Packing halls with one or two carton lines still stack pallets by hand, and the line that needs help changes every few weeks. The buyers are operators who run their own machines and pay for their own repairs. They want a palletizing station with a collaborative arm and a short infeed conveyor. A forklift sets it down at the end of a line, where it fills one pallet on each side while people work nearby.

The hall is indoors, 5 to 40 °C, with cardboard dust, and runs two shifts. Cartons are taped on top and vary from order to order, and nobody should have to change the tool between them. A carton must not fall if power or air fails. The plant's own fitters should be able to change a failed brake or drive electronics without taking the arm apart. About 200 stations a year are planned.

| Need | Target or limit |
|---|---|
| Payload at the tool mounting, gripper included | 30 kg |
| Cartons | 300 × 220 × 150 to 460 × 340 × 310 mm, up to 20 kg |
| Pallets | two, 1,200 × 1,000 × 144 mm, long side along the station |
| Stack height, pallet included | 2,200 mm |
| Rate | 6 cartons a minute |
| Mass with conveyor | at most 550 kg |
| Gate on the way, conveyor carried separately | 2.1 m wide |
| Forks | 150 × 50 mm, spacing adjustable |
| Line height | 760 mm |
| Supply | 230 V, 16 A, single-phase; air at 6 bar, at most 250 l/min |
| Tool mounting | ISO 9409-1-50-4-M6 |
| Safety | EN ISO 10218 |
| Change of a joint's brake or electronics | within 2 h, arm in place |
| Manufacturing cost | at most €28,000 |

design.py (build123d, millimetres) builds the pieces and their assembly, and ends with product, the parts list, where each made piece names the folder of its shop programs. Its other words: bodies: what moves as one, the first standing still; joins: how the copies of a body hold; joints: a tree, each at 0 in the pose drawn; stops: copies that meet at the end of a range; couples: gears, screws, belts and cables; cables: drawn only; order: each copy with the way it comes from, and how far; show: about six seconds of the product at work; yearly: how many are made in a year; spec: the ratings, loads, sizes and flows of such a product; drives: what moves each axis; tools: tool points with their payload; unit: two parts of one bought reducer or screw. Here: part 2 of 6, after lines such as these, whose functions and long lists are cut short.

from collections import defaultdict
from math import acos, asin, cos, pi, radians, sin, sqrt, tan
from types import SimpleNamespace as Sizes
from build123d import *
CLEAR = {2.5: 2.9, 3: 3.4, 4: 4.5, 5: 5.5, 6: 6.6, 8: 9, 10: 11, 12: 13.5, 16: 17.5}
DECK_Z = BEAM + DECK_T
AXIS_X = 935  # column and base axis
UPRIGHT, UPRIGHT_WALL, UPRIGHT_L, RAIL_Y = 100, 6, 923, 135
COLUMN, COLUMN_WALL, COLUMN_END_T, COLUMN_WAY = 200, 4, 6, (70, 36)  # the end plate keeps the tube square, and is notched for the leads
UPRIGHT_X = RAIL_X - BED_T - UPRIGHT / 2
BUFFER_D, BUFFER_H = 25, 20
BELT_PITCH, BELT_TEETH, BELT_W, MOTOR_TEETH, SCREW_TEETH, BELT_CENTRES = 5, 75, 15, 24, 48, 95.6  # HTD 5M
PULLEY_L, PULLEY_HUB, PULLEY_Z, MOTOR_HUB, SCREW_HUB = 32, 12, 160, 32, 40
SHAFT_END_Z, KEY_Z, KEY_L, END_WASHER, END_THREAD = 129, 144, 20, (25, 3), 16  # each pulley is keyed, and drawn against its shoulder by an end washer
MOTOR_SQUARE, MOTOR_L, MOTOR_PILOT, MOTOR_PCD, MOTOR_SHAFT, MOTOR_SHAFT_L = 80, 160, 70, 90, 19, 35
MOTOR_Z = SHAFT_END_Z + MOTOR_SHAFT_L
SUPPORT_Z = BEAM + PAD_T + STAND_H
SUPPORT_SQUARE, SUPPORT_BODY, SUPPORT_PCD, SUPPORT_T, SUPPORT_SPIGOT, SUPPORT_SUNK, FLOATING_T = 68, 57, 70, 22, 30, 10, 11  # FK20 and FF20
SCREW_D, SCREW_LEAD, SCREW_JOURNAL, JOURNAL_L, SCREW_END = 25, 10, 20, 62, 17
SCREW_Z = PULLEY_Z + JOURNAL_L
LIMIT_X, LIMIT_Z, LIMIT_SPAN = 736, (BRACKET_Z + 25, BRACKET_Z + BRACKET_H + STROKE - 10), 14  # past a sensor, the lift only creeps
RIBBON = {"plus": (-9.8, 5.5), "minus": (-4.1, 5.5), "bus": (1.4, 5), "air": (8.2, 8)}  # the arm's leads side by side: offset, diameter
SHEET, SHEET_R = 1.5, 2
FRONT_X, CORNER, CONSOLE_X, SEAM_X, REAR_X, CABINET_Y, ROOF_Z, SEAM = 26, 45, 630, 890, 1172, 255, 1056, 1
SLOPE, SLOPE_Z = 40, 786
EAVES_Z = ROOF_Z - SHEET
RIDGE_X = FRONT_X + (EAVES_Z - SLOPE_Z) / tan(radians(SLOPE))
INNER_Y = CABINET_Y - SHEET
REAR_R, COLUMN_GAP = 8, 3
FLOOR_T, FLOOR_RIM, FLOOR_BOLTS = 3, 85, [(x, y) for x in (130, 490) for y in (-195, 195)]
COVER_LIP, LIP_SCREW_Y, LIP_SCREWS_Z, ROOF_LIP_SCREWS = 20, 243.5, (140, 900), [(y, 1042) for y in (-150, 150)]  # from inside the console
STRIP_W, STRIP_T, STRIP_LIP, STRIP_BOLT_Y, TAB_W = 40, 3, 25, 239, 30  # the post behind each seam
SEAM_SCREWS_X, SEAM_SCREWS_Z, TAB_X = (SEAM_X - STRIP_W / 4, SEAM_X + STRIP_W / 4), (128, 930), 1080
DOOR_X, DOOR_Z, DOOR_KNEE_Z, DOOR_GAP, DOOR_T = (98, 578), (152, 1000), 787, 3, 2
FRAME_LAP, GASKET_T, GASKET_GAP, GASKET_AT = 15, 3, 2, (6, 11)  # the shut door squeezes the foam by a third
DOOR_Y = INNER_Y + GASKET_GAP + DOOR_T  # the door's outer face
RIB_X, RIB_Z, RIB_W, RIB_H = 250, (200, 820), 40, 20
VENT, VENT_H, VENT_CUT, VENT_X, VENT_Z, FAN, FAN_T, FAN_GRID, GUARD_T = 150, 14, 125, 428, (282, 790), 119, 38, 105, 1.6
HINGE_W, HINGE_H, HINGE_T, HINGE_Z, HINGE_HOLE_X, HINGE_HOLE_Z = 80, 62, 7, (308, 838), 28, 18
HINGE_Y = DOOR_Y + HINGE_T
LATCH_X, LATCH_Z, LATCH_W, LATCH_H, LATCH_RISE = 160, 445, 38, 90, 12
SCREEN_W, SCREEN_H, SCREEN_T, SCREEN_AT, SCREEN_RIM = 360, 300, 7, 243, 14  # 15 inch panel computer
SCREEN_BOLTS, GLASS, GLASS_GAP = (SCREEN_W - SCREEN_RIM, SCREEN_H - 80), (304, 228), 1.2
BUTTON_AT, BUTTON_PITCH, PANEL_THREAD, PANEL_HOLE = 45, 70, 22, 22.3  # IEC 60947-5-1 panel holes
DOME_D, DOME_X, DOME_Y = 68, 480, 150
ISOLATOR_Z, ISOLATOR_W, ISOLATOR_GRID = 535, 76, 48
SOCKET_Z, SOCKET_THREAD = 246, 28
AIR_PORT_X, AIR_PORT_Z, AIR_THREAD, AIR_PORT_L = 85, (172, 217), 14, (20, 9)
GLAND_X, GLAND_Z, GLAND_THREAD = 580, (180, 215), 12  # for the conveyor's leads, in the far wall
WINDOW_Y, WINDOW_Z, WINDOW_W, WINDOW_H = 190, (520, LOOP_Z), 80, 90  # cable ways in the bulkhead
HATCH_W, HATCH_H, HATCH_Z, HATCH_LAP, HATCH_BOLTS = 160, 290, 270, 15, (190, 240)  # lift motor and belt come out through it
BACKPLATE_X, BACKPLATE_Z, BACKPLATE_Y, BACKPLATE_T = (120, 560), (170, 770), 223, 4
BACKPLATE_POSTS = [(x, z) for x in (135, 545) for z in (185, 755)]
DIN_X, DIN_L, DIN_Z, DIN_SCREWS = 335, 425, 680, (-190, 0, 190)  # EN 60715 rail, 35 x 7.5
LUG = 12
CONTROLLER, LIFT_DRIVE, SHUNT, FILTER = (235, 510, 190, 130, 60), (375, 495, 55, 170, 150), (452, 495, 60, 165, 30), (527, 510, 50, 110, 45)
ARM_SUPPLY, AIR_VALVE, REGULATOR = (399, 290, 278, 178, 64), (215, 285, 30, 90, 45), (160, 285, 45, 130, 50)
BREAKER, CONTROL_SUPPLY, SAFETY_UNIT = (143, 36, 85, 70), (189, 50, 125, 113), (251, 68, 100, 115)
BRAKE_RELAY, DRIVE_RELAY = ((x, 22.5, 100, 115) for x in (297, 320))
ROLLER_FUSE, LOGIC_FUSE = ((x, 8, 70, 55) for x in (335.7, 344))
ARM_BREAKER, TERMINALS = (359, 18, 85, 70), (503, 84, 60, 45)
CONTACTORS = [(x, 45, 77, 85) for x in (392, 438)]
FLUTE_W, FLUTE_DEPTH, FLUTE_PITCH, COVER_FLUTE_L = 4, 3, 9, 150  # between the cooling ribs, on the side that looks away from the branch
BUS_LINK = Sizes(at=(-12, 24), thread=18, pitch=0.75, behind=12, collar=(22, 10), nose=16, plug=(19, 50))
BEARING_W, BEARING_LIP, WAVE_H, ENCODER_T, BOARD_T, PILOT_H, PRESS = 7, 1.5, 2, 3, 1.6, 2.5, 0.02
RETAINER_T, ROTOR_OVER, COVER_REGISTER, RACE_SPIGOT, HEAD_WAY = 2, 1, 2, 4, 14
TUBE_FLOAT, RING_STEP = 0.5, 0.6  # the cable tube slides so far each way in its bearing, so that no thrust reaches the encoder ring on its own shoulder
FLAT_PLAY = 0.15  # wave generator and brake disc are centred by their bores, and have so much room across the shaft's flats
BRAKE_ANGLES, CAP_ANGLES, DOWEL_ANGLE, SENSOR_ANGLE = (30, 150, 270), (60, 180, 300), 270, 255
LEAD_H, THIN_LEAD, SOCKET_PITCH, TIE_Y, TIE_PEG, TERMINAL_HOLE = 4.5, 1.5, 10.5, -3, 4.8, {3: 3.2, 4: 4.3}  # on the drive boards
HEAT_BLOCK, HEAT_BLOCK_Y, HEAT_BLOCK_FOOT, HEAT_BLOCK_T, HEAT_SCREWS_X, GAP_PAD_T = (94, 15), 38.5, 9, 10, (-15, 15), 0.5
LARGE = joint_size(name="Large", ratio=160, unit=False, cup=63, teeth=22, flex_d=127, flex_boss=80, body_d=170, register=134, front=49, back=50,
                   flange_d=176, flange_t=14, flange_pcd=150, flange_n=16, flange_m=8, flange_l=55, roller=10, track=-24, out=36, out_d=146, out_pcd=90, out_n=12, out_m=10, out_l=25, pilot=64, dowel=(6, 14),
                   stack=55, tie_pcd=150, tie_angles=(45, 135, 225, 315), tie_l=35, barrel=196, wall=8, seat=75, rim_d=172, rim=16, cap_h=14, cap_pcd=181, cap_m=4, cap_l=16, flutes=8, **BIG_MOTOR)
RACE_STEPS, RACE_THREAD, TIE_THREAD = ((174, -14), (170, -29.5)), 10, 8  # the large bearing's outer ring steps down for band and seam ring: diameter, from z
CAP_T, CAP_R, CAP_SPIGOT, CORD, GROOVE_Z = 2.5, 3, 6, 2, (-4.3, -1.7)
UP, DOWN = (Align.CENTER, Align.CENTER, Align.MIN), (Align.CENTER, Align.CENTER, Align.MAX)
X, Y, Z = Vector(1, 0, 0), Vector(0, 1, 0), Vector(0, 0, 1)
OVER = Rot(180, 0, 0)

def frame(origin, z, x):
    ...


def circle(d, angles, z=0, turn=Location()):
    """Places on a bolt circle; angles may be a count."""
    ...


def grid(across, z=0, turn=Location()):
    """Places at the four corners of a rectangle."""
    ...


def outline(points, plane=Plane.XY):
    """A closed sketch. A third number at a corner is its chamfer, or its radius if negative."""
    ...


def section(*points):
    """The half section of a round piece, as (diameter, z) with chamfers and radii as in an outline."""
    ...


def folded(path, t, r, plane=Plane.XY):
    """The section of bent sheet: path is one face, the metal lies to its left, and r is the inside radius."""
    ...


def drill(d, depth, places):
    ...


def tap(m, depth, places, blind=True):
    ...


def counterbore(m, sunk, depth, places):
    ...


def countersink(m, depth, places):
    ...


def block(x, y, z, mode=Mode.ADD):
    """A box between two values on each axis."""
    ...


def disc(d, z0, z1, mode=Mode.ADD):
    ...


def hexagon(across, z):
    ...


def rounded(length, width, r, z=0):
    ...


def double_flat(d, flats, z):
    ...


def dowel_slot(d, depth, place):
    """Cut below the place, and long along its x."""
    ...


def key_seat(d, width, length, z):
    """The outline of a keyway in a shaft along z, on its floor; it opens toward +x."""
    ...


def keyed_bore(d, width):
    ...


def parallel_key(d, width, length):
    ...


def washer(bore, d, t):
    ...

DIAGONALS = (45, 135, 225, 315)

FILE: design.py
def make_fixed_support_sleeve():
    low, top = -SUPPORT_SPIGOT - 0.5, SCREW_Z - SUPPORT_Z
    with BuildPart() as sleeve:
        revolve(section((SCREW_JOURNAL, low), (30, low), (30, -19), (40, -19), (40, 9), (30, 9), (30, top), (SCREW_JOURNAL, top)), Axis.Z)
    return sleeve.part


def make_screw_lock_nut():
    with BuildPart() as nut:
        extrude(double_flat(35, 30, 0), 11)
        Hole(SCREW_JOURNAL / 2)
    return nut.part


def make_floating_support():
    """FF20: one deep groove bearing in a square flange."""
    with BuildPart() as support:
        extrude(rounded(SUPPORT_SQUARE, SUPPORT_SQUARE, 6), FLOATING_T)
        disc(SUPPORT_BODY, FLOATING_T, 20)
        revolve(section((0, 0), (28.2, 0), (28.2, 2.95), (34.2, 2.95), (34.2, 11.05), (28.2, 11.05), (28.2, 20), (0, 20)), Axis.Z, mode=Mode.SUBTRACT)
        drill(CLEAR[6], FLOATING_T, circle(SUPPORT_PCD, DIAGONALS, FLOATING_T))
    return support.part


def make_floating_support_ring():
    with BuildPart() as ring:
        revolve(section((SCREW_JOURNAL, 0), (28, 0), (28, 3), (34, 3), (34, 11), (28, 11), (28, 14), (SCREW_JOURNAL, 14)), Axis.Z)
    return ring.part


def make_lift_motor():
    with BuildPart() as motor:
        extrude(rounded(MOTOR_SQUARE, MOTOR_SQUARE, 5), 8)
        with BuildSketch(Plane.XY.offset(8)) as case:
            Rectangle(MOTOR_SQUARE, MOTOR_SQUARE)
            chamfer(case.vertices(), 24)
        extrude(amount=MOTOR_L - 33)
        disc(MOTOR_PILOT, -3, MOTOR_L)  # pilot below, encoder cover above
        block((-18, 18), (MOTOR_SQUARE / 2 - 6, MOTOR_SQUARE / 2 + 12), (MOTOR_L - 55, MOTOR_L - 25))  # plugs
        revolve(section((0, -3), (25.2, -3), (25.2, 9.9), (44.2, 9.9), (44.2, 100.1), (0, 100.1)), Axis.Z, mode=Mode.SUBTRACT)
        drill(CLEAR[6], 8, circle(MOTOR_PCD, DIAGONALS, 8))
    return motor.part


def make_lift_motor_shaft():
    shoulder = PULLEY_Z - MOTOR_Z
    with BuildPart() as shaft:
        revolve(section((0, -MOTOR_SHAFT_L), (MOTOR_SHAFT, -MOTOR_SHAFT_L, 0.5), (MOTOR_SHAFT, shoulder), (25, shoulder), (25, 10), (44, 10), (44, 100), (0, 100)), Axis.Z)
        extrude(key_seat(MOTOR_SHAFT, 6, KEY_L, KEY_Z - MOTOR_Z), 6, mode=Mode.SUBTRACT)
        drill(6, END_THREAD, [Pos(0, 0, -MOTOR_SHAFT_L) * OVER])
    return shaft.part


def pitch_radius(teeth):
    return teeth * BELT_PITCH / (2 * pi)


def pulley(teeth, bore, key, hub):
    """HTD 5M, with its hub's end on z = 0 and the teeth below."""
    r = pitch_radius(teeth) - 0.57
    with BuildPart() as wheel:
        with BuildSketch(Plane.XY.offset(-PULLEY_L)):
            Circle(r)
            with PolarLocations(r - 0.6, teeth):
                Circle(1.55, mode=Mode.SUBTRACT)
        extrude(amount=PULLEY_L - PULLEY_HUB)
        for z in (-PULLEY_L, -PULLEY_HUB - 1.5):
            disc(2 * r + 7, z, z + 1.5)
        disc(hub, -PULLEY_HUB, 0)
        keyed_bore(bore, key)
    return wheel.part


def make_motor_pulley():
    return pulley(MOTOR_TEETH, MOTOR_SHAFT, 6, MOTOR_HUB)


def make_screw_pulley():
    return pulley(SCREW_TEETH, SCREW_END, 5, SCREW_HUB)


def make_motor_key():
    return parallel_key(MOTOR_SHAFT, 6, KEY_L)


def make_screw_key():
    return parallel_key(SCREW_END, 5, KEY_L)


def make_end_washer():
    return washer(6.4, *END_WASHER)


def belt_loop(out):
    """The area inside a line that runs so far outside the belt's pitch line."""
    r1, r2 = pitch_radius(MOTOR_TEETH) + out, pitch_radius(SCREW_TEETH) + out
    a = asin((r1 - r2) / BELT_CENTRES)
    p, q = (r1 * sin(a), r1 * cos(a)), (BELT_CENTRES + r2 * sin(a), r2 * cos(a))
    with BuildSketch() as loop:
        with BuildLine():
            Line(p, q)
            ThreePointArc(q, (BELT_CENTRES + r2, 0), (q[0], -q[1]))
            Line((q[0], -q[1]), (p[0], -p[1]))
            ThreePointArc((p[0], -p[1]), (-r1, 0), p)
        make_face()
    return loop.sketch


def make_belt():
    with BuildPart() as belt:  # its teeth are left off
        extrude(belt_loop(1.2), BELT_W / 2, both=True)
        extrude(belt_loop(-0.57), BELT_W / 2, both=True, mode=Mode.SUBTRACT)
    return belt.part


def make_buffer():
    with BuildPart() as buffer:
        revolve(section((0, -10), (6, -10, 0.6), (6, 0), (BUFFER_D, 0), (BUFFER_D, BUFFER_H, -2), (0, BUFFER_H)), Axis.Z)
    return buffer.part


def make_limit_sensor():
    with BuildPart() as sensor:
        extrude(rounded(2 * LIMIT_SPAN + 10, 18, 2), 6)
        block((-9, 9), (-9, 9), (6, 27))
        drill(CLEAR[4], 6, [Pos(x, 0, 6) for x in (-LIMIT_SPAN, LIMIT_SPAN)])
    return sensor.part


# ======== Cabinet

NEAR_SIDE = Plane((0, -CABINET_Y, 0), x_dir=X, z_dir=-Y)  # its x and y are the station's x and z
FRONT = Plane((FRONT_X, 0, 0), x_dir=-Y, z_dir=-X)
CORNERS = [Plane((FRONT_X + CORNER / 2, side * (CABINET_Y - CORNER / 2), 0), x_dir=(-side, -1, 0), z_dir=(-1, side, 0)) for side in (-1, 1)]
SLOPE_NORMAL = Vector(-sin(radians(SLOPE)), 0, cos(radians(SLOPE)))
DESK = Plane(Vector(FRONT_X, 0, SLOPE_Z) + SLOPE_NORMAL * SHEET, x_dir=-Y, z_dir=SLOPE_NORMAL)  # y runs up the slope
BUTTONS = [DESK.location * Pos(k * BUTTON_PITCH, BUTTON_AT) for k in range(-2, 3)]
DOMES = [Pos(DOME_X, y, ROOF_Z) for y in (DOME_Y, -DOME_Y)]
SOCKETS = [corner.location * Pos(0, SOCKET_Z) for corner in CORNERS]
AIR_PORTS = [NEAR_SIDE.location * Pos(AIR_PORT_X, z) for z in AIR_PORT_Z]
GLANDS = [frame((GLAND_X, CABINET_Y, z), Y, X) for z in GLAND_Z]
ISOLATOR = FRONT.location * Pos(0, ISOLATOR_Z)
SCREEN = DESK.location * Pos(0, SCREEN_AT)
HINGE_X = DOOR_X[1]
EARTH_X, EARTH_Z = 300, 545  # every part that can be touched has a welded earth stud
FLOOR_EARTH, DECK_EARTH = Pos(EARTH_X, 222, DECK_Z + FLOOR_T), Pos(EARTH_X, 90, DECK_Z)
MAST_EARTH, NEAR_MAST_EARTH = (frame((UPRIGHT_X, side * (RAIL_Y + UPRIGHT / 2), EARTH_Z), Y * side, X) for side in (1, -1))
COVER_EARTHS = [frame((x, side * INNER_Y, EARTH_Z), -Y * side, X) for x, side in ((810, 1), (1080, 1), (810, -1))]
ROOF_EARTH = frame((UPRIGHT_X, -215, EAVES_Z), -Z, X)
DOOR_EARTH = frame((500, DOOR_T - DOOR_Y, 560), Y, Z)
EARTH_SEAT, EARTH_LUG_T, EARTH_LUG_L, EARTH_BARREL = 1, 0.8, 22, 5.6


def hinge_holes(side):
    return [Pos(side * HINGE_HOLE_X, z) for z in (-HINGE_HOLE_Z, HINGE_HOLE_Z)]


def door_outline(grow, r):
    """The door opening, grown outward, in the station's x and z."""
    x0, x1, z0, z1 = DOOR_X[0] - grow, DOOR_X[1] + grow, DOOR_Z[0] - grow, DOOR_Z[1] + grow
    knee = DOOR_KNEE_Z + grow * tan(radians(45 - SLOPE / 2))
    return outline([(x0, z0, -r), (x1, z0, -r), (x1, z1, -r), (x0 + (z1 - knee) / tan(radians(SLOPE)), z1, -r), (x0, knee, -r)])


def make_console_shell():
    front_y, rise = CABINET_Y - CORNER, tan(radians(SLOPE))
    wall = [(CONSOLE_X, CABINET_Y), (FRONT_X + CORNER, CABINET_Y), (FRONT_X, front_y), (FRONT_X, -front_y), (FRONT_X + CORNER, -CABINET_Y), (CONSOLE_X, -CABINET_Y)]
    knee, half, bend = SLOPE_Z + CORNER * rise, CORNER / sqrt(2), (SHEET + SHEET_R) * tan(radians(22.5))
    with BuildPart() as shell:
        extrude(folded(wall, SHEET, SHEET_R, Plane.XY.offset(DECK_Z)), EAVES_Z - DECK_Z)
        start = FRONT_X + CORNER + bend
        above = [(FRONT_X - 5, knee - 1), (start, knee - 1), (start + 2, knee + (bend + 2) * rise), (RIDGE_X, EAVES_Z, -SHEET_R), (CONSOLE_X, EAVES_Z), (CONSOLE_X, ROOF_Z), (FRONT_X - 5, ROOF_Z)]
        extrude(outline(above, Plane.XZ), CABINET_Y, both=True, mode=Mode.SUBTRACT)  # the sides follow the slope
        block((0, FRONT_X + 4), (-front_y - 1.2, front_y + 1.2), (SLOPE_Z, ROOF_Z), Mode.SUBTRACT)
        for corner, side in zip(CORNERS, (1, -1)):  # and so do the corners
            edge = [(-side * half, SLOPE_Z), (side * (bend + 0.5 - half), SLOPE_Z), (side * (half - bend - 0.5), knee - 1), (side * (half - bend - 0.5), ROOF_Z), (-side * half, ROOF_Z)]
            extrude(outline(edge, corner), 3, both=True, mode=Mode.SUBTRACT)
        extrude(NEAR_SIDE * door_outline(0, 3), -SHEET, mode=Mode.SUBTRACT)
        drill(CLEAR[5], SHEET, [NEAR_SIDE.location * Pos(HINGE_X, z) * p for z in HINGE_Z for p in hinge_holes(1)])
        drill(AIR_THREAD + 0.3, SHEET, AIR_PORTS)
        drill(GLAND_THREAD + 0.3, SHEET, GLANDS)
        drill(SOCKET_THREAD + 0.3, SHEET, SOCKETS)
        drill(12.5, SHEET, [ISOLATOR])
        drill(CLEAR[4], SHEET, [ISOLATOR * p for p in grid((ISOLATOR_GRID, ISOLATOR_GRID))])
    return shell.part


def make_console_top():
    run = CORNER / cos(radians(SLOPE))
    with BuildPart() as top:
        extrude(folded([(FRONT_X, SLOPE_Z), (RIDGE_X, EAVES_Z), (CONSOLE_X, EAVES_Z)], SHEET, SHEET_R, Plane.XZ), CABINET_Y, both=True)
        for side in (-1, 1):
            extrude(outline([(side * (CABINET_Y - CORNER), 0), (side * CABINET_Y, 0), (side * CABINET_Y, run)], DESK), -SHEET, mode=Mode.SUBTRACT)
        extrude(SCREEN * rounded(SCREEN_W - 2 * SCREEN_RIM + 1, SCREEN_H - 2 * SCREEN_RIM + 1, 2), -SHEET, mode=Mode.SUBTRACT)
        drill(CLEAR[4], SHEET, [SCREEN * p for p in grid(SCREEN_BOLTS)])
        drill(PANEL_HOLE, SHEET, BUTTONS + DOMES)
    return top.part


def make_console_floor():
    x0, x1, corner = FRONT_X + SHEET, CONSOLE_X - SHEET, CORNER - SHEET * (2 - sqrt(2))
    half = [(x0, INNER_Y - corner, -3), (x0 + corner, INNER_Y, -3), (x1, INNER_Y, -1)]
    with BuildPart() as floor:
        extrude(outline(half + [(x, -y, r) for x, y, r in half[::-1]]), FLOOR_T)
        extrude(Pos((x0 + x1) / 2, 0) * rounded(x1 - x0 - FLOOR_RIM, 2 * (INNER_Y - FLOOR_RIM), 20), FLOOR_T, mode=Mode.SUBTRACT)
        drill(CLEAR[6], FLOOR_T, [Pos(x, y, FLOOR_T) for x, y in FLOOR_BOLTS])
    return floor.part


def make_bulkhead():
    """Lies flat: x is the station's y, and y its z."""
    with BuildPart() as bulkhead:
        block((-INNER_Y, INNER_Y), (DECK_Z, EAVES_Z), (0, SHEET))
        for z in WINDOW_Z:
            extrude(Pos(WINDOW_Y, z) * rounded(WINDOW_W, WINDOW_H, 20), SHEET, mode=Mode.SUBTRACT)
        extrude(Pos(0, HATCH_Z) * rounded(HATCH_W, HATCH_H, 10), SHEET, mode=Mode.SUBTRACT)
        drill(CLEAR[5], SHEET, hatch_screws(SHEET) + [Pos(y, z, SHEET) for y, z in lip_screws(-1) + lip_screws(1) + ROOF_LIP_SCREWS])
    return bulkhead.part


def lip_screws(side):
    return [(side * LIP_SCREW_Y, z) for z in LIP_SCREWS_Z]


def hatch_screws(z, turn=Location()):
    return [Pos(0, HATCH_Z) * p for p in grid(HATCH_BOLTS, z, turn)]


def make_hatch():
    """Lies as the bulkhead does, on its console side."""
    with BuildPart() as hatch:
        extrude(Pos(0, HATCH_Z) * rounded(HATCH_BOLTS[0] + 20, HATCH_H + 2 * HATCH_LAP, 6), SHEET)
        drill(CLEAR[5], SHEET, hatch_screws(SHEET))
    return hatch.part


def make_door_frame():
    with BuildPart() as stop:
        extrude(door_outline(FRAME_LAP, 5), DOOR_T)
        extrude(door_outline(-FRAME_LAP, 5), DOOR_T, mode=Mode.SUBTRACT)
        drill(24, DOOR_T, [Pos(AIR_PORT_X - 1, z, DOOR_T) for z in AIR_PORT_Z])  # clears the air ports' nuts
    return stop.part


def make_door_gasket():
    with BuildPart() as gasket:
        extrude(door_outline(-GASKET_AT[0], 3), GASKET_T)
        extrude(door_outline(-GASKET_AT[1], 3), GASKET_T, mode=Mode.SUBTRACT)
    return gasket.part


def make_door():
    with BuildPart() as door:
        extrude(door_outline(-DOOR_GAP, 3), DOOR_T)
        for z in VENT_Z:
            extrude(Pos(VENT_X, z) * rounded(VENT_CUT, VENT_CUT, 1), DOOR_T, mode=Mode.SUBTRACT)
        drill(CLEAR[5], DOOR_T, [Pos(HINGE_X, z, DOOR_T) * p for z in HINGE_Z for p in hinge_holes(-1)])
        extrude(Pos(LATCH_X, LATCH_Z) * double_flat(PANEL_HOLE, 20.3, 0), DOOR_T, mode=Mode.SUBTRACT)
    return door.part


def make_door_rib():
    with BuildPart() as rib:
        extrude(folded([(-RIB_W / 2, RIB_H), (-RIB_W / 2, 0), (RIB_W / 2, 0), (RIB_W / 2, RIB_H)], SHEET, SHEET_R, Plane.YZ), RIB_Z[1] - RIB_Z[0])
    return rib.part


def seam_screws(x, side):
    return [frame((x, side * CABINET_Y, z), Y * side, X) for z in SEAM_SCREWS_Z]


def roof_screws(*xs):
    return [Pos(x, y, ROOF_Z) for y in (-STRIP_BOLT_Y, STRIP_BOLT_Y) for x in xs]


def on_bulkhead(points, x=CONSOLE_X + SHEET):
    return [frame((x, y, z), X, Y) for y, z in points]


def make_side_cover():
    """Comes off by itself and opens the lift. Its lip is screwed to the bulkhead."""
    wall = [(CONSOLE_X, COVER_LIP - CABINET_Y), (CONSOLE_X, -CABINET_Y), (SEAM_X, -CABINET_Y)]
    with BuildPart() as cover:
        extrude(folded(wall, SHEET, SHEET_R, Plane.XY.offset(DECK_Z)), EAVES_Z - DECK_Z)
        drill(CLEAR[5], SHEET, seam_screws(SEAM_SCREWS_X[0], -1) + on_bulkhead(lip_screws(-1)))
    return cover.part


def make_far_side_cover():
    with BuildPart() as cover:
        add(mirror(make_side_cover(), Plane.XZ, mode=Mode.PRIVATE))
    return cover.part


def make_seam_strip():
    """A post that stands on the deck and carries covers and roofs; its back lies on y = 0."""
    height, holes = EAVES_Z - DECK_Z, [x - SEAM_X for x in SEAM_SCREWS_X]
    with BuildPart() as strip:
        extrude(folded([(STRIP_LIP, height), (0, height), (0, 0), (STRIP_LIP, 0)], STRIP_T, STRIP_T, Plane.YZ), STRIP_W / 2, both=True)
        drill(CLEAR[5], STRIP_T, [frame((x, 0, z - DECK_Z), -Y, X) for x in holes for z in SEAM_SCREWS_Z] + [Pos(x, INNER_Y - STRIP_BOLT_Y, z) for x in holes for z in (STRIP_T, height)])
    return strip.part


def make_roof_tab():
    with BuildPart() as tab:
        block((-TAB_W / 2, TAB_W / 2), (0, STRIP_LIP), (0, STRIP_T))
        drill(CLEAR[5], STRIP_T, [Pos(0, INNER_Y - STRIP_BOLT_Y, STRIP_T)])
    return tab.part


def roof_notch():
    return Pos(AXIS_X, 0) * rounded(COLUMN + 2 * COLUMN_GAP, COLUMN + 2 * COLUMN_GAP, 8, EAVES_Z)


def make_front_roof():
    lip_y = CABINET_Y - COVER_LIP - 2
    with BuildPart() as roof:
        extrude(folded([(SEAM_X, ROOF_Z), (CONSOLE_X, ROOF_Z), (CONSOLE_X, ROOF_Z - STRIP_LIP)], SHEET, SHEET_R, Plane.XZ), CABINET_Y, both=True)
        for side in (-1, 1):  # the lip ends short of the side covers' lips
            block((CONSOLE_X, CONSOLE_X + SHEET + SHEET_R + 1), (side * lip_y, side * CABINET_Y), (ROOF_Z - STRIP_LIP, ROOF_Z), Mode.SUBTRACT)
        extrude(roof_notch(), SHEET, mode=Mode.SUBTRACT)
        drill(CLEAR[5], SHEET, roof_screws(SEAM_SCREWS_X[0]) + on_bulkhead(ROOF_LIP_SCREWS))
    return roof.part


def make_rear_roof():
    edge = [(SEAM_X + SEAM, -CABINET_Y), (REAR_X, -CABINET_Y, -REAR_R - SHEET), (REAR_X, CABINET_Y, -REAR_R - SHEET), (SEAM_X + SEAM, CABINET_Y)]
    with BuildPart() as roof:
        extrude(outline(edge, Plane.XY.offset(EAVES_Z)), SHEET)
        extrude(roof_notch(), SHEET, mode=Mode.SUBTRACT)
        drill(CLEAR[5], SHEET, roof_screws(SEAM_SCREWS_X[1], TAB_X))
    return roof.part


def make_rear_cover():
    wall = [(SEAM_X + SEAM, -CABINET_Y), (REAR_X, -CABINET_Y), (REAR_X, CABINET_Y), (SEAM_X + SEAM, CABINET_Y)]
    with BuildPart() as cover:
        extrude(folded(wall, SHEET, REAR_R, Plane.XY.offset(DECK_Z)), EAVES_Z - DECK_Z)
        drill(CLEAR[5], SHEET, seam_screws(SEAM_SCREWS_X[1], -1) + seam_screws(SEAM_SCREWS_X[1], 1))
    return cover.part


def lug_holes(unit, z=0):
    """Two screws hold a narrow unit on the backplate, four a wide one."""
    width, height = unit[2:4]
    return [Pos(x, y, z) for x in ((0,) if width < 100 else (15 - width / 2, width / 2 - 15)) for y in (-(height + LUG) / 2, (height + LUG) / 2)]


PLATE_UNITS = {"Controller": CONTROLLER, "Lift drive": LIFT_DRIVE, "Braking shunt": SHUNT, "Mains filter": FILTER, "Arm supply": ARM_SUPPLY, "Air valve": AIR_VALVE, "Air regulator": REGULATOR}
POST_L = INNER_Y - BACKPLATE_Y - BACKPLATE_T

def make_backplate():
    """Lies flat, in the station's x and z, with its face on z = 0."""
    with BuildPart() as plate:
        extrude(Pos(sum(BACKPLATE_X) / 2, sum(BACKPLATE_Z) / 2) * rounded(BACKPLATE_X[1] - BACKPLATE_X[0], BACKPLATE_Z[1] - BACKPLATE_Z[0], 5), -BACKPLATE_T)
        drill(CLEAR[6], BACKPLATE_T, [Pos(x, z) for x, z in BACKPLATE_POSTS])
        tap(4, BACKPLATE_T, [Pos(*unit[:2]) * p for unit in PLATE_UNITS.values() for p in lug_holes(unit)] + [Pos(DIN_X + x, DIN_Z) for x in DIN_SCREWS], blind=False)
    return plate.part


def make_backplate_post():
    with BuildPart() as post:
        revolve(section((0, 0), (14, 0, 0.5), (14, POST_L, 0.5), (0, POST_L)), Axis.Z)
        tap(6, 13, [Pos(0, 0, POST_L)])
    return post.part


def lugged_case(unit, fins):
    """A closed unit with mounting lugs, cooling slots and a terminal strip along its upper and lower edge."""
    width, height, depth = unit[2:]
    with BuildPart() as case:
        extrude(rounded(width, height + 2 * LUG, 3), 2)
        extrude(rounded(width, height, 3), depth)
        for side in (-1, 1):
            block((6 - width / 2, width / 2 - 6), (side * (height / 2 - 16), side * (height / 2 - 4)), (depth, depth + 8))
        with Locations((0, 0, depth)):
            with GridLocations((width - 14) / fins, 0, fins, 1):
                Box(3, height - 56, 4, mode=Mode.SUBTRACT)
        drill(CLEAR[4], 2, lug_holes(unit, 2))
    return case.part


def make_controller():
    return lugged_case(CONTROLLER, 14)


def make_lift_drive():
    return lugged_case(LIFT_DRIVE, 3)


def make_braking_shunt():
    return lugged_case(SHUNT, 6)


def make_mains_filter():
    return lugged_case(FILTER, 1)


def make_arm_supply():
    return lugged_case(ARM_SUPPLY, 18)


def make_air_valve():
    width, height, depth = AIR_VALVE[2:]
    with BuildPart() as valve:
        extrude(rounded(width, height + 2 * LUG, 3), 2)
        block((-width / 2, width / 2), (-height / 2, 10), (0, depth))
        block((2 - width / 2, width / 2 - 2), (10, height / 2), (0, depth - 8))  # coil
        drill(CLEAR[4], 2, lug_holes(AIR_VALVE, 2))
    return valve.part


def make_air_regulator():
    width, height, depth = REGULATOR[2:]
    with BuildPart() as regulator:
        extrude(rounded(width, height + 2 * LUG, 3), 2)
        block((-width / 2, width / 2), (-10, 30), (0, depth))
        with Locations(frame((0, 0, depth / 2 + 1), Y, X)):
            disc(38, -height / 2, 0)  # filter bowl
            disc(30, 0, height / 2)  # knob
        with Locations((0, 10, 0)):
            disc(36, depth, depth + 16)  # gauge
        drill(CLEAR[4], 2, lug_holes(REGULATOR, 2))
    return regulator.part


def make_window_trim():
    """Edge protection round a cable way, on the sheet that lies on z = 0."""
    with BuildPart() as trim:
        extrude(rounded(WINDOW_W + 8, WINDOW_H + 8, 24, -1.5), SHEET + 3)
        extrude(rounded(WINDOW_W - 4, WINDOW_H - 4, 18, -1.5), SHEET + 3, mode=Mode.SUBTRACT)
        with BuildSketch():
            RectangleRounded(WINDOW_W + 10, WINDOW_H + 10, 25)
            RectangleRounded(WINDOW_W, WINDOW_H, 20, mode=Mode.SUBTRACT)
        extrude(amount=SHEET, mode=Mode.SUBTRACT)
    return trim.part


def make_earth_stud():
    with BuildPart() as stud:
        revolve(section((0, 0), (13, 0), (13, EARTH_SEAT), (6, EARTH_SEAT), (6, 12, 0.6), (0, 12)), Axis.Z)
    return stud.part


def make_earth_lug():
    with BuildPart() as lug:
        disc(12, 0, EARTH_LUG_T)
        block((0, EARTH_LUG_L - 7), (-3, 3), (0, EARTH_LUG_T))
        with Locations(frame((0, 0, EARTH_BARREL / 2 + 0.2), X, Y)):
            disc(EARTH_BARREL, EARTH_LUG_L - 10, EARTH_LUG_L)
        Hole(3.2)
    return lug.part


def make_din_rail():
    half = [(13.5, 0), (13.5, 6.5), (17.5, 6.5), (17.5, 7.5), (12.5, 7.5), (12.5, 1)]
    with BuildPart() as rail:
        extrude(outline(half + [(-y, z) for y, z in half[::-1]], Plane.YZ), DIN_L / 2, both=True)
        drill(CLEAR[4], 1, [Pos(x, 0, 1) for x in DIN_SCREWS])
    return rail.part


def rail_case(unit, poles):
    """A unit that clips on the rail, with a row of terminals on each shoulder."""
    width, height, depth = unit[1:]
    half = [(0, 7.5), (17.6, 7.5), (17.6, 6.45), (16.9, 6.45), (18, 4.5), (height / 2, 4.5), (height / 2, 0.7 * depth), (height / 4, 0.7 * depth), (height / 4, depth), (0, depth)]
    with BuildPart() as case:
        extrude(outline(half[1:-1] + [(-y, z) for y, z in half[-2:0:-1]], Plane.YZ), width / 2, both=True)
        drill(5.5, 5, [Pos((k + 0.5) * width / poles - width / 2, side * 0.38 * height, 0.7 * depth) for k in range(poles) for side in (-1, 1)])
    return case.part


def make_breaker():
    return rail_case(BREAKER, 2)


def make_contactor():
    return rail_case(CONTACTORS[0], 4)


def make_arm_breaker():
    return rail_case(ARM_BREAKER, 1)


def make_fuse_terminal():
    return rail_case(LOGIC_FUSE, 1)


def make_safety_relay():
    return rail_case(DRIVE_RELAY, 3)


def make_control_supply():
    return rail_case(CONTROL_SUPPLY, 4)


def make_safety_unit():
    return rail_case(SAFETY_UNIT, 8)


def make_terminal_strip():
    return rail_case(TERMINALS, 14)


def make_vent():
    """A louvre with a filter mat behind it; its barbs clip behind the door."""
    spigot, way = VENT_CUT - 0.4, VENT_CUT - 9
    with BuildPart() as vent:
        extrude(rounded(VENT, VENT, 6), VENT_H)
        chamfer(vent.faces().sort_by(Axis.Z)[-1].edges(), 2)
        extrude(rounded(spigot, spigot, 2), -12)
        extrude(rounded(VENT - 14, VENT - 22, 2, 3), VENT_H, mode=Mode.SUBTRACT)
        extrude(rounded(way, way, 30, 3), -15, mode=Mode.SUBTRACT)
        for k in range(-6, 7):
            y = 10 * k
            extrude(outline([(y - 5, VENT_H), (y - 2.5, VENT_H), (y + 5, 5), (y + 2.5, 5)], Plane.YZ), VENT / 2 - 6, both=True)
        for side in (-1, 1):
            barb = [(side * spigot / 2, -DOOR_T), (side * (spigot / 2 + 0.8), -DOOR_T), (side * spigot / 2, -DOOR_T - 5)]
            extrude(outline(barb, Plane.YZ), 20, both=True)
        drill(4, 13, grid((FAN_GRID, FAN_GRID), -12, OVER))
    return vent.part


def make_filter_mat():
    with BuildPart() as mat:
        extrude(rounded(VENT_CUT - 8.8, VENT_CUT - 8.8, 30.1), 10)
    return mat.part


def make_fan_frame():
    with BuildPart() as fan:
        extrude(rounded(FAN, FAN, 6), FAN_T)
        disc(FAN - 5, 0, FAN_T, Mode.SUBTRACT)
        disc(44, 0, 4)
        for turn in (0, 90):
            with Locations(Rot(0, 0, turn)):
                Box(FAN - 2, 5, 4, align=UP)
        disc(12, 4, 20)
        drill(CLEAR[4], FAN_T, grid((FAN_GRID, FAN_GRID), FAN_T))
    return fan.part


def make_fan_wheel():
    with BuildPart() as wheel:
        disc(44, 4.2, FAN_T - 3)
        disc(12.1, 4, 20.1, Mode.SUBTRACT)
        with Locations(*[Rot(0, 0, 360 * k / 7) * Pos(37, 0, 20) * Rot(40, 0, 0) for k in range(7)]):
            Box(34, 28, 1.6)
    return wheel.part


def make_fan_guard():
    with BuildPart() as guard:
        with BuildSketch():
            for d in range(25, FAN, 15):
                add(Circle(d / 2 + 0.8, mode=Mode.PRIVATE) - Circle(d / 2 - 0.8, mode=Mode.PRIVATE))
            for turn in (45, -45):
                Rectangle(sqrt(2) * FAN_GRID, 3, rotation=turn)
            with Locations(*grid((FAN_GRID, FAN_GRID))):
                Circle(4.5)
        extrude(amount=GUARD_T)
        drill(CLEAR[4], GUARD_T, grid((FAN_GRID, FAN_GRID), GUARD_T))
    return guard.part


def hinge_leaf(side, depth):
    """The pin runs along y at the origin; side 1 is the leaf on the cabinet, which carries it."""
    knuckles = [(-HINGE_H / 2, -12), (12, HINGE_H / 2)] if side > 0 else [(-11.8, 11.8)]
    along = frame((0, 0, 0), Y, X)
    with BuildPart() as leaf:
        extrude(Pos(side * (HINGE_W / 4 + 3), 0) * rounded(HINGE_W / 2 - 6, HINGE_H, 2, -depth), depth)
        for y0, y1 in knuckles:
            block((0, side * 8), (y0, y1), (-4, 0))
            with Locations(along):
                disc(11, y0, y1)
        with Locations(along):
            disc(5 if side > 0 else 5.1, -12, 12, Mode.ADD if side > 0 else Mode.SUBTRACT)
        drill(5, depth - 0.4, [p * Pos(0, 0, -depth) * OVER for p in hinge_holes(side)])
    return leaf.part


def make_hinge_fixed_leaf():
    return hinge_leaf(1, HINGE_Y - CABINET_Y)


def make_hinge_door_leaf():
    return hinge_leaf(-1, HINGE_T)


CAM_Z = -DOOR_T - GASKET_GAP - DOOR_T  # the back of the door frame, from the door's face


def make_latch_housing():
    with BuildPart() as latch:
        extrude(Pos(0, LATCH_RISE) * rounded(LATCH_W, LATCH_H, 12), 6)
        chamfer(latch.faces().sort_by(Axis.Z)[-1].edges(), 2)
        extrude(double_flat(PANEL_THREAD, 20, 0), -14)
        revolve(section((0, -14), (10.1, -14), (10.1, 0), (16.2, 0), (16.2, 6), (0, 6)), Axis.Z, mode=Mode.SUBTRACT)
        extrude(Pos(0, 33) * rounded(18, 32, 6, 4), 2, mode=Mode.SUBTRACT)  # finger dish
    return latch.part


def make_latch_spindle():
    with BuildPart() as spindle:
        revolve(section((0, -14.1), (10, -14.1), (10, 0.05), (16, 0.05), (16, 7, 0.5), (0, 7)), Axis.Z)
        block((-3.5, 3.5), (-3.5, 3.5), (-17, -14))
        block((-1, 1), (-5, 5), (3, 7), Mode.SUBTRACT)  # key slot
        drill(4, 9, [Pos(0, 0, -17) * OVER])
    return spindle.part


def make_latch_cam():
    reach, nose = LATCH_X - DOOR_X[0] - 4, 38
    crank = [(10, -14.1), (-22, -14.1), (-34, CAM_Z), (-nose, CAM_Z), (-nose, CAM_Z - 3), (-35, CAM_Z - 3), (-23, -17.1), (10, -17.1)]
    wing = [(3, CAM_Z), (15, CAM_Z - 3), (15, CAM_Z - 6), (3, CAM_Z - 3)]  # its ramp draws the unpressed door onto the gasket
    with BuildPart() as cam:
        extrude(outline(crank, Plane.XZ), 9, both=True)
        extrude(outline(wing + [(-y, z) for y, z in wing[::-1]], Plane.YZ.offset(-reach)), reach - nose)
        block((-3.52, 3.52), (-3.52, 3.52), (-18, -14), Mode.SUBTRACT)
    return cam.part


def panel_nut(thread, across):
    with BuildPart() as nut:
        extrude(hexagon(across, 0), -5)
        Hole(thread / 2)
    return nut.part


def make_panel_nut():
    return panel_nut(PANEL_THREAD, 27)


def make_socket_nut():
    return panel_nut(SOCKET_THREAD, 33)


def make_air_port_nut():
    return panel_nut(AIR_THREAD, 17)


def make_gland_nut():
    return panel_nut(GLAND_THREAD, 15)


def make_bus_inlet_nut():
    return panel_nut(BUS_LINK.thread, 22)


def make_screen_case():
    with BuildPart() as case:
        extrude(rounded(SCREEN_W, SCREEN_H, 6), SCREEN_T)
        extrude(rounded(SCREEN_W - 2 * SCREEN_RIM, SCREEN_H - 2 * SCREEN_RIM, 3), -48)
        extrude(rounded(*(side + 2 * GLASS_GAP for side in GLASS), 2 + GLASS_GAP, SCREEN_T), -2, mode=Mode.SUBTRACT)
        drill(4, 6, grid(SCREEN_BOLTS, 0, OVER))
    return case.part


def make_screen_glass():
    with BuildPart() as glass:
        extrude(rounded(*GLASS, 2, SCREEN_T), -2)
    return glass.part


def switch_body(collar, depth):
    """A one-hole control: a collar in front, thread and contacts behind, a bore for the moving part."""
    with BuildPart() as body:
        revolve(section((0, -depth), (20, -depth), (20, -12), (PANEL_THREAD, -12), (PANEL_THREAD, 0), (29, 0), (29, collar, 1), (16.2, collar), (16.2, -8), (0, -8)), Axis.Z)
    return body.part


def make_stop_button_body():
    return switch_body(9, 45)


def make_stop_button_head():
    with BuildPart() as head:
        revolve(section((0, -3), (16, -3), (16, 14), (32, 14, 1), (32, 28, -5), (0, 28)), Axis.Z)
    return head.part


def make_selector_body():
    return switch_body(8, 40)


def make_selector_knob():
    with BuildPart() as knob:
        revolve(section((0, -7.9), (16, -7.9), (16, 8.1), (26, 8.1), (26, 13, 1), (0, 13)), Axis.Z)
        extrude(rounded(8, 28, 3, 13), 12)
    return knob.part


def make_push_button_body():
    return switch_body(3, 35)


def make_push_button_plunger():
    with BuildPart() as plunger:
        revolve(section((0, -5), (16, -5), (16, 4.5, 1), (0, 4.5)), Axis.Z)
    return plunger.part


def make_dome():
    with BuildPart() as dome:
        with Locations((0, 0, 5)):
            Sphere(DOME_D / 2, arc_size1=0, align=UP)
        revolve(section((0, -20), (PANEL_THREAD, -20, 1), (PANEL_THREAD, 0), (DOME_D, 0), (DOME_D, 5), (0, 5)), Axis.Z)
    return dome.part


def make_isolator_plate():
    with BuildPart() as plate:
        extrude(rounded(ISOLATOR_W, ISOLATOR_W, 6), 7)
        disc(ISOLATOR_W - 22, 7, 14)
        Hole(4.1)
        drill(CLEAR[4], 7, grid((ISOLATOR_GRID, ISOLATOR_GRID), 7))
    return plate.part


def make_isolator_knob():
    with BuildPart() as knob:
        revolve(section((0, -14), (8, -14), (8, 14.1), (54, 14.1), (54, 20, 2), (0, 20)), Axis.Z)
        extrude(rounded(14, 64, 6, 18), 18)
    return knob.part


def make_isolator_body():
    with BuildPart() as body:
        extrude(rounded(60, 60, 4, -SHEET), -52)
        drill(8.2, 13, [Pos(0, 0, -SHEET)])
        drill(4, 10, grid((ISOLATOR_GRID, ISOLATOR_GRID), -SHEET))
    return body.part


def make_guard_socket():
    with BuildPart() as socket:
        revolve(section((0, -22), (SOCKET_THREAD, -22, 1), (SOCKET_THREAD, 0), (42, 0), (42, 4, 1), (32, 4), (32, 22, 1), (26, 22), (26, 8), (0, 8)), Axis.Z)
    return socket.part


def make_guard_insert():
    with BuildPart() as insert:
        disc(26, 8, 20)
        drill(2.5, 9, circle(15, 6, 20) + [Pos(0, 0, 20)])
    return insert.part


def make_mains_inlet():
    return make_guard_socket()


def make_mains_insert():
    with BuildPart() as insert:
        disc(26, 8, 12)
        with Locations(*circle(13, 3)):
            disc(3.5, 12, 20)
    return insert.part


def make_air_port():
    hose = RIBBON["air"][1]
    with BuildPart() as port:
        revolve(section((hose, -AIR_PORT_L[0]), (AIR_THREAD, -AIR_PORT_L[0], 1), (AIR_THREAD, 0), (hose, 0)), Axis.Z)
        extrude(hexagon(17, 0), 5)
        disc(13, 5, AIR_PORT_L[1])
        Hole(hose / 2)
    return port.part


def make_gland():
    with BuildPart() as gland:
        revolve(section((0, -8), (12, -8), (12, 7), (16.8, 7), (16.8, 22, -2.4), (0, 22)), Axis.Z)
        extrude(hexagon(15, 0), 3.5)
        Hole(2.5)
    return gland.part


# ======== Joint modules: z = 0 is the reducer's seat, the output looks toward -z and the cap toward +z


def flange_holes(s, z, turn=Location()):
    return circle(s.flange_pcd, [180 / s.flange_n + 360 * k / s.flange_n for k in range(s.flange_n)], z, turn)


def dowel_hole(s, z, turn=Location()):
    """Clocks the next link on the output, so that a joint keeps its zero through a service."""
    return circle(s.out_pcd, [DOWEL_ANGLE], z, turn)


def dowel_depth(s):
    return s.dowel[1] / 2 + 1


def dowel_seat(s, z, turn=Location()):
    """A radial slot, so that the pilot alone centres the link."""
    dowel_slot(s.dowel[0], dowel_depth(s), dowel_hole(s, z, Rot(0, 0, DOWEL_ANGLE) * turn)[0])


def output_holes(s, z, turn=Location()):
    return circle(s.out_pcd, [180 / s.out_n + 360 * k / s.out_n for k in range(s.out_n)], z, turn)


def tie_holes(s, z):
    return circle(s.tie_pcd, s.tie_angles, z)


def roller_track(s, play):
    z, half = s.track, s.roller / sqrt(2) + play
    return section((s.out_d - 2 * half, z), (s.out_d, z - half), (s.out_d + 2 * half, z), (s.out_d, z + half))


def circular_spline(s):
    """The reducer's toothed ring; in a unit it has a flange, and a register for the gear cover."""
    teeth, room, register = s.flex_d + 0.2, s.flex_d + 3, s.flex_d + 4
    ring = [(teeth, s.teeth0), (s.body_d, s.teeth0, 0.5), (s.body_d, s.teeth1, 0.5), (teeth, s.teeth1)]
    unit = [(room, -s.flange_t), (s.flange_d, -s.flange_t, 0.5), (s.flange_d, 0, 0.5), (s.body_d, 0), (s.body_d, s.cover, 0.5), (register, s.cover, 0.3), (register, s.teeth1), (teeth, s.teeth1),
            (teeth, s.teeth0), (room, s.teeth0)]
    with BuildPart() as spline:
        revolve(section(*(unit if s.unit else ring)), Axis.Z)
        drill(CLEAR[s.flange_m], s.flange_t if s.unit else s.teeth, flange_holes(s, 0 if s.unit else s.teeth1))
        drill(s.tie_m, TIE_THREAD, tie_holes(s, s.cover))
    return spline.part


def output_bearing(s):
    """The outer ring of the crossed roller bearing. The large one has the flange, with a spigot for the housing's land."""
    bore, ((upper, z1), (lower, z0)) = s.out_d + 0.2, RACE_STEPS
    if s.unit:
        shape = [(bore, 1 - s.out), (s.race_d, 1 - s.out, 0.5), (s.race_d, -s.flange_t), (bore, -s.flange_t)]
    else:
        shape = [(bore, 3 - s.out), (lower, 3 - s.out, 0.5), (lower, z0), (upper, z0), (upper, z1), (s.flange_d, z1, 0.5), (s.flange_d, 0, 0.5), (s.register, 0), (s.register, RACE_SPIGOT, 0.5),
                 (s.flex_d + 3, RACE_SPIGOT), (s.flex_d + 3, -s.flange_t), (bore, -s.flange_t)]
    with BuildPart() as ring:
        revolve(section(*shape), Axis.Z)
        revolve(roller_track(s, 0.05), Axis.Z, mode=Mode.SUBTRACT)
        if not s.unit:
            drill(s.flange_m, RACE_THREAD, flange_holes(s, 0))
    return ring.part


def output_ring(s):
    """The bearing's inner ring with its rollers: the face that the next link is bolted to."""
    with BuildPart() as ring:
        revolve(section((s.pilot, -s.out, 0.3), (s.out_d, -s.out, 0.5), (s.out_d, s.foot + 1.5), (s.flex_boss, s.foot + 1.5), (s.flex_boss, s.foot), (s.tube_end, s.foot, 0.3), (s.tube_end, 3 - s.out),
                        (s.pilot, 3 - s.out)), Axis.Z)
        revolve(roller_track(s, 0), Axis.Z)
        drill(s.out_m, s.out - s.flange_t - 3, output_holes(s, -s.out, OVER))
        drill(s.dowel[0] - PRESS, s.dowel[1] / 2, dowel_hole(s, -s.out, OVER))
    return ring.part


def flexspline(s):
    foot, boss = s.foot, s.flex_boss
    with BuildPart() as cup:
        revolve(section((s.tube_d + 3, foot), (boss, foot), (boss, foot + 3), (s.flex_d, foot + 3, -1.8), (s.flex_d, s.teeth1), (s.flex_d - 2, s.teeth1), (s.flex_d - 2, foot + 4, -0.8),
                        (boss, foot + 4), (boss, foot + 7), (s.tube_d + 3, foot + 7)), Axis.Z)
    return cup.part


def wave_generator(s):
    top, low = s.teeth1 - 0.5, s.teeth1 - 0.15 * s.flex_d
    hub, rim = s.journal + 4, 0.8 * s.flex_d
    with BuildPart() as cam:
        revolve(section((s.shaft_bore, s.nose0 - 3), (hub, s.nose0 - 3), (hub, top - 5), (rim, top - 5), (rim, low), (s.flex_d - 2.2, low), (s.flex_d - 2.2, top), (hub, top), (hub, s.front), (s.shaft_bore, s.front)), Axis.Z)
        extrude(double_flat(s.nose_d + 0.05, s.flats + FLAT_PLAY, s.nose0 - 0.5), s.nose_l + 0.5, mode=Mode.SUBTRACT)
    return cam.part


def retainer_screws(s, z):
    return circle(s.retainer[1], s.retainer[2], z, OVER)


def gear_cover(s):
    """Shuts the gear's grease in, centres the stator, and takes the wave generator's thrust: the front bearing lies between its shoulder and the retainer."""
    d, spigot, recess, shoulder = s.body_d - 0.04 if s.seat > s.back else s.carrier_d, s.flex_d + 3.96, s.retainer[0] + 1, s.front + BEARING_W
    with BuildPart() as cover:
        revolve(section((d, s.cover, 0.5), (d, s.back, 0.5), (s.stator_d - 0.05, s.back), (s.stator_d - 0.05, s.back + 2, 0.5), (s.boss, s.back + 2), (s.boss, shoulder + BEARING_LIP, 0.5),
                        (s.bearing_d - 4, shoulder + BEARING_LIP), (s.bearing_d - 4, shoulder), (s.bearing_d, shoulder), (s.bearing_d, s.front, 0.3), (recess, s.front), (recess, s.teeth1 + 1),
                        (spigot, s.teeth1 + 1, 0.3 * s.unit), (spigot, s.cover)), Axis.Z)
        drill(CLEAR[s.tie_m], s.back - s.cover, tie_holes(s, s.back))
        if not s.unit:
            drill(HEAD_WAY, s.back - s.cover, flange_holes(s, s.back))
        tap(3, BEARING_W + BEARING_LIP, retainer_screws(s, s.front), blind=False)
    return cover.part


def retainer(s):
    """Bears on the front bearing's outer ring only; z = 0 lies on the gear cover."""
    with BuildPart() as plate:
        disc(s.retainer[0], -RETAINER_T, 0)
        Hole(s.bearing_d / 2 - 2)
        countersink(3, RETAINER_T, retainer_screws(s, -RETAINER_T))
    return plate.part


def stator(s):
    with BuildPart() as stack:
        revolve(section((s.gap_d, s.stack0), (s.stator_d - 0.04, s.stack0, 0.5), (s.stator_d - 0.04, s.stack1, 0.5), (s.gap_d, s.stack1)), Axis.Z)
        with Locations((0, 0, s.stack0)):
            with PolarLocations(s.gap_d / 2, s.slots):
                Box(2.4, 1.2, s.stack, align=UP, mode=Mode.SUBTRACT)  # slot mouths
    return stack.part


def end_winding(s):
    """The coils' heads at one end of the stack, on z = 0."""
    inner, outer = s.gap_d + 2.6, s.stator_d - 5.6
    with BuildPart() as coils:
        revolve(section((inner, 0), (outer, 0), (outer, s.overhang, 1.5), (inner, s.overhang, 1.5)), Axis.Z)
        with Locations((0, 0, s.overhang / 3)):
            with PolarLocations((inner + outer) / 4, s.slots, 180 / s.slots):
                Box(outer - inner, 1.2, s.overhang, align=UP, mode=Mode.SUBTRACT)
    return coils.part


def rotor(s):
    z0, z1 = s.stack0 - ROTOR_OVER, s.stack1 + ROTOR_OVER
    with BuildPart() as magnets:
        revolve(section((s.rotor_bore, z0, 0.5), (s.gap_d - 1.2, z0), (s.gap_d - 1.2, z1), (s.rotor_bore, z1, 0.5)), Axis.Z)
        with Locations((0, 0, z0)):
            with PolarLocations(s.gap_d / 2, s.poles):
                Box(5, 0.6, z1 - z0, align=UP, mode=Mode.SUBTRACT)  # between the magnets
    return magnets.part


TIE_SPOT_FACE, WAVE_T = 12, 0.5


def wave_bore(s):
    return s.bearing_d - 7


def wave_washer(s):
    """At its working height, half of its free one: it preloads the floating rear bearing against the fixed front one."""
    rise = (WAVE_H - WAVE_T) / 2
    edges = [Edge.make_spline([(d / 2 * cos(radians(a)), d / 2 * sin(radians(a)), rise + rise * cos(radians(3 * a))) for a in range(0, 360, 10)], periodic=True) for d in (wave_bore(s), s.bearing_d - 0.4)]
    with BuildPart() as washer:
        extrude(Face.make_surface_from_curves(*edges), WAVE_T, dir=Z)
    return washer.part


def phase_holes(s, z):
    return [Pos(x, sqrt(s.lead_r ** 2 - x ** 2), z) for x in s.phase_x]


def heat_block_feet(z):
    return [Pos(side * (HEAT_BLOCK[0] - HEAT_BLOCK_FOOT) / 2, HEAT_BLOCK_Y, z) for side in (-1, 1)]


def heat_screws(z):
    return [Pos(x, HEAT_BLOCK_Y, z) for x in HEAT_SCREWS_X]


SENSOR_HOLE = 4.8


def carrier(s):
    """Holds the stator and the rear bearing; brake and board stand on its back. In the large joints its land lies in the housing's bore, with heat-sink paste."""
    land = s.body_d - 0.1 if s.seat > s.back else s.carrier_d
    outside = [(land, s.seat, 0.5), (s.carrier_d, s.seat), (s.carrier_d, s.wall1, 0.5)] if land > s.carrier_d else [(land, s.wall1, 0.5)]
    with BuildPart() as cup:
        revolve(section((s.stator_d, s.back, 0.5), (land, s.back, 0.5), *outside, (wave_bore(s), s.wall1), (wave_bore(s), s.wall1 - BEARING_LIP), (s.bearing_d, s.wall1 - BEARING_LIP),
                        (s.bearing_d, s.wall0, 0.5), (s.stator_d - 4, s.wall0), (s.stator_d - 4, s.stack1), (s.stator_d, s.stack1)), Axis.Z)
        drill(CLEAR[s.tie_m], s.tie_z - s.back, tie_holes(s, s.tie_z))
        if not s.unit:
            drill(HEAD_WAY, s.seat - s.back, flange_holes(s, s.seat))
        elif s.tie_sunk:
            drill(TIE_SPOT_FACE, s.tie_sunk, tie_holes(s, s.wall1))
        tap(3, 7, circle(s.post_pcd, s.posts, s.wall1) + heat_block_feet(s.wall1) * (s.kit == "Large"))
        tap(s.brake_m, s.wall1 - s.wall0, circle(s.brake_pcd, BRAKE_ANGLES, s.wall1), blind=False)
        drill(s.lead_hole, s.wall1 - s.wall0, phase_holes(s, s.wall1))  # each passes one lead with its ring lug
        drill(SENSOR_HOLE, s.wall1 - s.wall0, circle(2 * s.lead_r, [SENSOR_ANGLE], s.wall1))
    return cup.part


HEAT_BLOCK_H, HEAT_BLOCK_GRIP = LARGE.standoff - GAP_PAD_T, 14


def make_heat_block():
    """Bridges the brake, and takes the heat of the bridge from the board to the carrier."""
    (length, width), y = HEAT_BLOCK, HEAT_BLOCK_Y
    with BuildPart() as arch:
        block((-length / 2, length / 2), (y - width / 2, y + width / 2), (0, HEAT_BLOCK_H))
        block((HEAT_BLOCK_FOOT - length / 2, length / 2 - HEAT_BLOCK_FOOT), (y - width, y + width), (0, HEAT_BLOCK_H - HEAT_BLOCK_T), Mode.SUBTRACT)
        counterbore(3, HEAT_BLOCK_H - HEAT_BLOCK_GRIP, HEAT_BLOCK_H, heat_block_feet(HEAT_BLOCK_H))
        tap(3, HEAT_BLOCK_T, heat_screws(HEAT_BLOCK_H), blind=False)
    return arch.part


def make_gap_pad():
    with BuildPart() as pad:  # filled for heat, 3 W/m K
        extrude(Pos(0, HEAT_BLOCK_Y) * rounded(*HEAT_BLOCK, 1), GAP_PAD_T)
        drill(CLEAR[3], GAP_PAD_T, heat_screws(GAP_PAD_T))
    return pad.part


def make_lead_tie():
    """Stands on the board, at z = 0, and takes the twist off the terminals."""
    width, barb = 22, -BOARD_T
    with BuildPart() as tie:
        block((-1.8, 1.8), (-width / 2 - 1, width / 2 + 1), (0, 2 * LEAD_H - 0.6))
        block((-2, 2), (-width / 2, width / 2), (1.6, 2 * LEAD_H - 1.6), Mode.SUBTRACT)
        revolve(section((0, barb - 2.5), (3, barb - 2.5), (TIE_PEG + 0.8, barb), (TIE_PEG - 0.2, barb), (TIE_PEG - 0.2, 0), (7, 0), (7, 1.2), (0, 1.2)), Axis.Z)
        block((-0.6, 0.6), (-4, 4), (barb - 3, 0), Mode.SUBTRACT)
    return tie.part


def tube_bearing_z(s):
    return s.shaft1 - ENCODER_T - TUBE_FLOAT - s.tube_bearing[1]


def shaft_flats(s):
    return (s.nose0, s.front), (s.wall0 + BEARING_W + 0.5, s.shaft1)


def rotor_shaft(s):
    """Its flats drive the wave generator in front and the brake disc behind. The bearings are bonded, not pressed: warm aluminium would take up their play."""
    journal, seat, shoulder = s.journal - 0.03, s.rotor_bore - 0.05, s.journal + 4
    rear, z0, z1 = shaft_flats(s)[1][0], s.stack0 - ROTOR_OVER, s.stack1 + ROTOR_OVER
    with BuildPart() as shaft:
        revolve(section((s.shaft_bore, s.nose0, 0.5), (s.nose_d, s.nose0, 0.5), (s.nose_d, s.front), (journal, s.front + 0.5), (journal, s.front + BEARING_W), (shoulder, s.front + BEARING_W), (shoulder, z0),
                        (seat, z0, 0.5), (seat, z1), (seat + 5, z1), (seat + 5, z1 + 2.5), (shoulder, z1 + 2.5), (shoulder, s.rear), (journal, s.rear), (journal, rear - 0.5),
                        (s.nose_d, rear), (s.nose_d, s.brake1 + 1, 0.3), (s.ring_seat - 0.04, s.brake1 + 1), (s.ring_seat - 0.04, s.shaft1, 0.3), (s.tube_bearing[0], s.shaft1, 0.3),
                        (s.tube_bearing[0], tube_bearing_z(s)), (s.shaft_bore, tube_bearing_z(s))), Axis.Z)
        for side in (-1, 1):
            for span in shaft_flats(s):
                block((side * s.flats / 2, side * s.journal), (-s.journal, s.journal), span, Mode.SUBTRACT)
    return shaft.part


def cable_tube(s):
    """Turns with the output, keeps the wires off the shaft and carries the output encoder's ring."""
    start, foot, journal, ring, end = 3 - s.out, s.foot, tube_bearing_z(s) - TUBE_FLOAT, s.brake1 + 1, s.shaft1 + 2
    with BuildPart() as tube:
        revolve(section((s.tube_bore, start, 0.5), (s.tube_end - 0.04, start, 0.3), (s.tube_end - 0.04, foot), (s.tube_d, foot), (s.tube_d, journal), (s.tube_end - 0.02, journal), (s.tube_end - 0.02, ring),
                        (s.tube_end - RING_STEP, ring), (s.tube_end - RING_STEP, end, 0.2), (s.tube_bore, end, 0.3)), Axis.Z)
    return tube.part


def head_posts(s, z):
    return circle(s.ring_d + 9, 2, z)


def brake_body(s):
    """Magnet, springs, armature and counter plate, on z = 0."""
    t, slot = s.brake_t, s.brake_pcd - s.brake_m - 4
    with BuildPart() as brake:
        revolve(section((s.nose_d + 2, 0), (s.brake_d, 0, 0.5), (s.brake_d, t, 0.5), (s.nose_d + 2, t), (s.nose_d + 2, t - 3), (slot, t - 3), (slot, t - 5.4), (s.nose_d + 8, t - 5.4), (s.nose_d + 8, 2), (s.nose_d + 2, 2)), Axis.Z)
        drill(CLEAR[s.brake_m], t, circle(s.brake_pcd, BRAKE_ANGLES, t))
        drill(2.5, 3, head_posts(s, t))
    return brake.part


def brake_disc(s):
    t, slot = s.brake_t, s.brake_pcd - s.brake_m - 4
    with BuildPart() as friction:
        revolve(section((0, 2.2), (s.nose_d + 7, 2.2), (s.nose_d + 7, t - 5.2), (slot - 1, t - 5.2), (slot - 1, t - 3.2), (0, t - 3.2)), Axis.Z)
        extrude(double_flat(s.nose_d + 0.05, s.flats + FLAT_PLAY, 0), t, mode=Mode.SUBTRACT)
    return friction.part


def puller_holes(s):
    """The ring is drawn off by these, and then the brake comes out."""
    return circle((s.ring_seat + s.ring_d) / 2, 2, ENCODER_T)


def motor_ring(s):
    with BuildPart() as ring:
        revolve(section((s.ring_seat, 0, 0.4), (s.ring_d, 0), (s.ring_d, ENCODER_T), (s.ring_seat, ENCODER_T)), Axis.Z)
        drill(2, ENCODER_T, puller_holes(s))
    return ring.part


def output_encoder_ring(s):
    return washer(s.tube_end - RING_STEP + 0.04, s.tube_bearing[0] - 1, ENCODER_T)


HEAD_LEG, HEAD_H = 4.5, 5.5


def encoder_head(s):
    """Reads both rings; stands on the brake."""
    with BuildPart() as head:
        disc(s.ring_d + 3, HEAD_LEG, HEAD_H)
        extrude(rounded(s.ring_d + 16, 8, 3, HEAD_LEG), HEAD_H - HEAD_LEG)
        Hole(s.tube_end / 2 + 0.5)
        with Locations(*head_posts(s, 0)):
            Cylinder(3, HEAD_LEG, align=UP)
        drill(CLEAR[2.5], HEAD_H, head_posts(s, HEAD_H))
    return head.part


def socket_x(s):
    """Of the winding sensor's, the encoder's and the brake's socket, which lie on top of the board and look toward -y."""
    return [s.lead_r * cos(radians(SENSOR_ANGLE)) + k * SOCKET_PITCH for k in range(3)]


def standoff(s):
    with BuildPart() as post:
        extrude(hexagon(5.5, 0), s.standoff)
        disc(3, -6, 0)
        drill(3, 7, [Pos(0, 0, s.standoff)])
    return post.part


def terminals(s):
    return [(x, s.phase_y, s.phase_m) for x in s.phase_x] + [*s.inward.values(), *s.outward.values()]


def drive_board(s):
    """Its flats leave ways for the leads: to the branch at -x, from the motor at +y, from brake and sensors at -y."""
    with BuildPart() as board:
        disc(s.board_d, 0, BOARD_T)
        block((-s.board_flat, s.board_d), (-s.board_side, s.board_side), (0, BOARD_T), Mode.INTERSECT)
        Hole(s.board_hole / 2)
        drill(3.2, BOARD_T, circle(s.post_pcd, s.posts, BOARD_T) + heat_screws(BOARD_T) * (s.kit == "Large"))
        drill(TIE_PEG, BOARD_T, [Pos(s.tie_x, TIE_Y, BOARD_T)])
        for m, d in TERMINAL_HOLE.items():
            for x, y, _ in [terminal for terminal in terminals(s) if terminal[2] == m]:
                drill(d, BOARD_T, [Pos(x, y, BOARD_T)])
    return board.part


def flute_lines(s):
    """Each flute's y, and the x of its floor."""
    ys = [(k - (s.flutes - 1) / 2) * FLUTE_PITCH for k in range(s.flutes)]
    return [(y, round(sqrt(s.barrel ** 2 / 4 - y ** 2) - FLUTE_DEPTH, 1)) for y in ys]


def flute(length, plane):
    """Its outline; the plane's origin is the tip of one end."""
    with BuildSketch(plane) as sketch:
        with Locations((length / 2, 0)):
            SlotOverall(length, FLUTE_W)
    return sketch.sketch


def pry_notches(s):
    return circle(s.barrel, (90, 270), 0, OVER)


def cap_screws(s, z):
    return circle(s.cap_pcd, CAP_ANGLES, z)


def groove_d(s):
    return s.rim_d - 1.6 * CORD
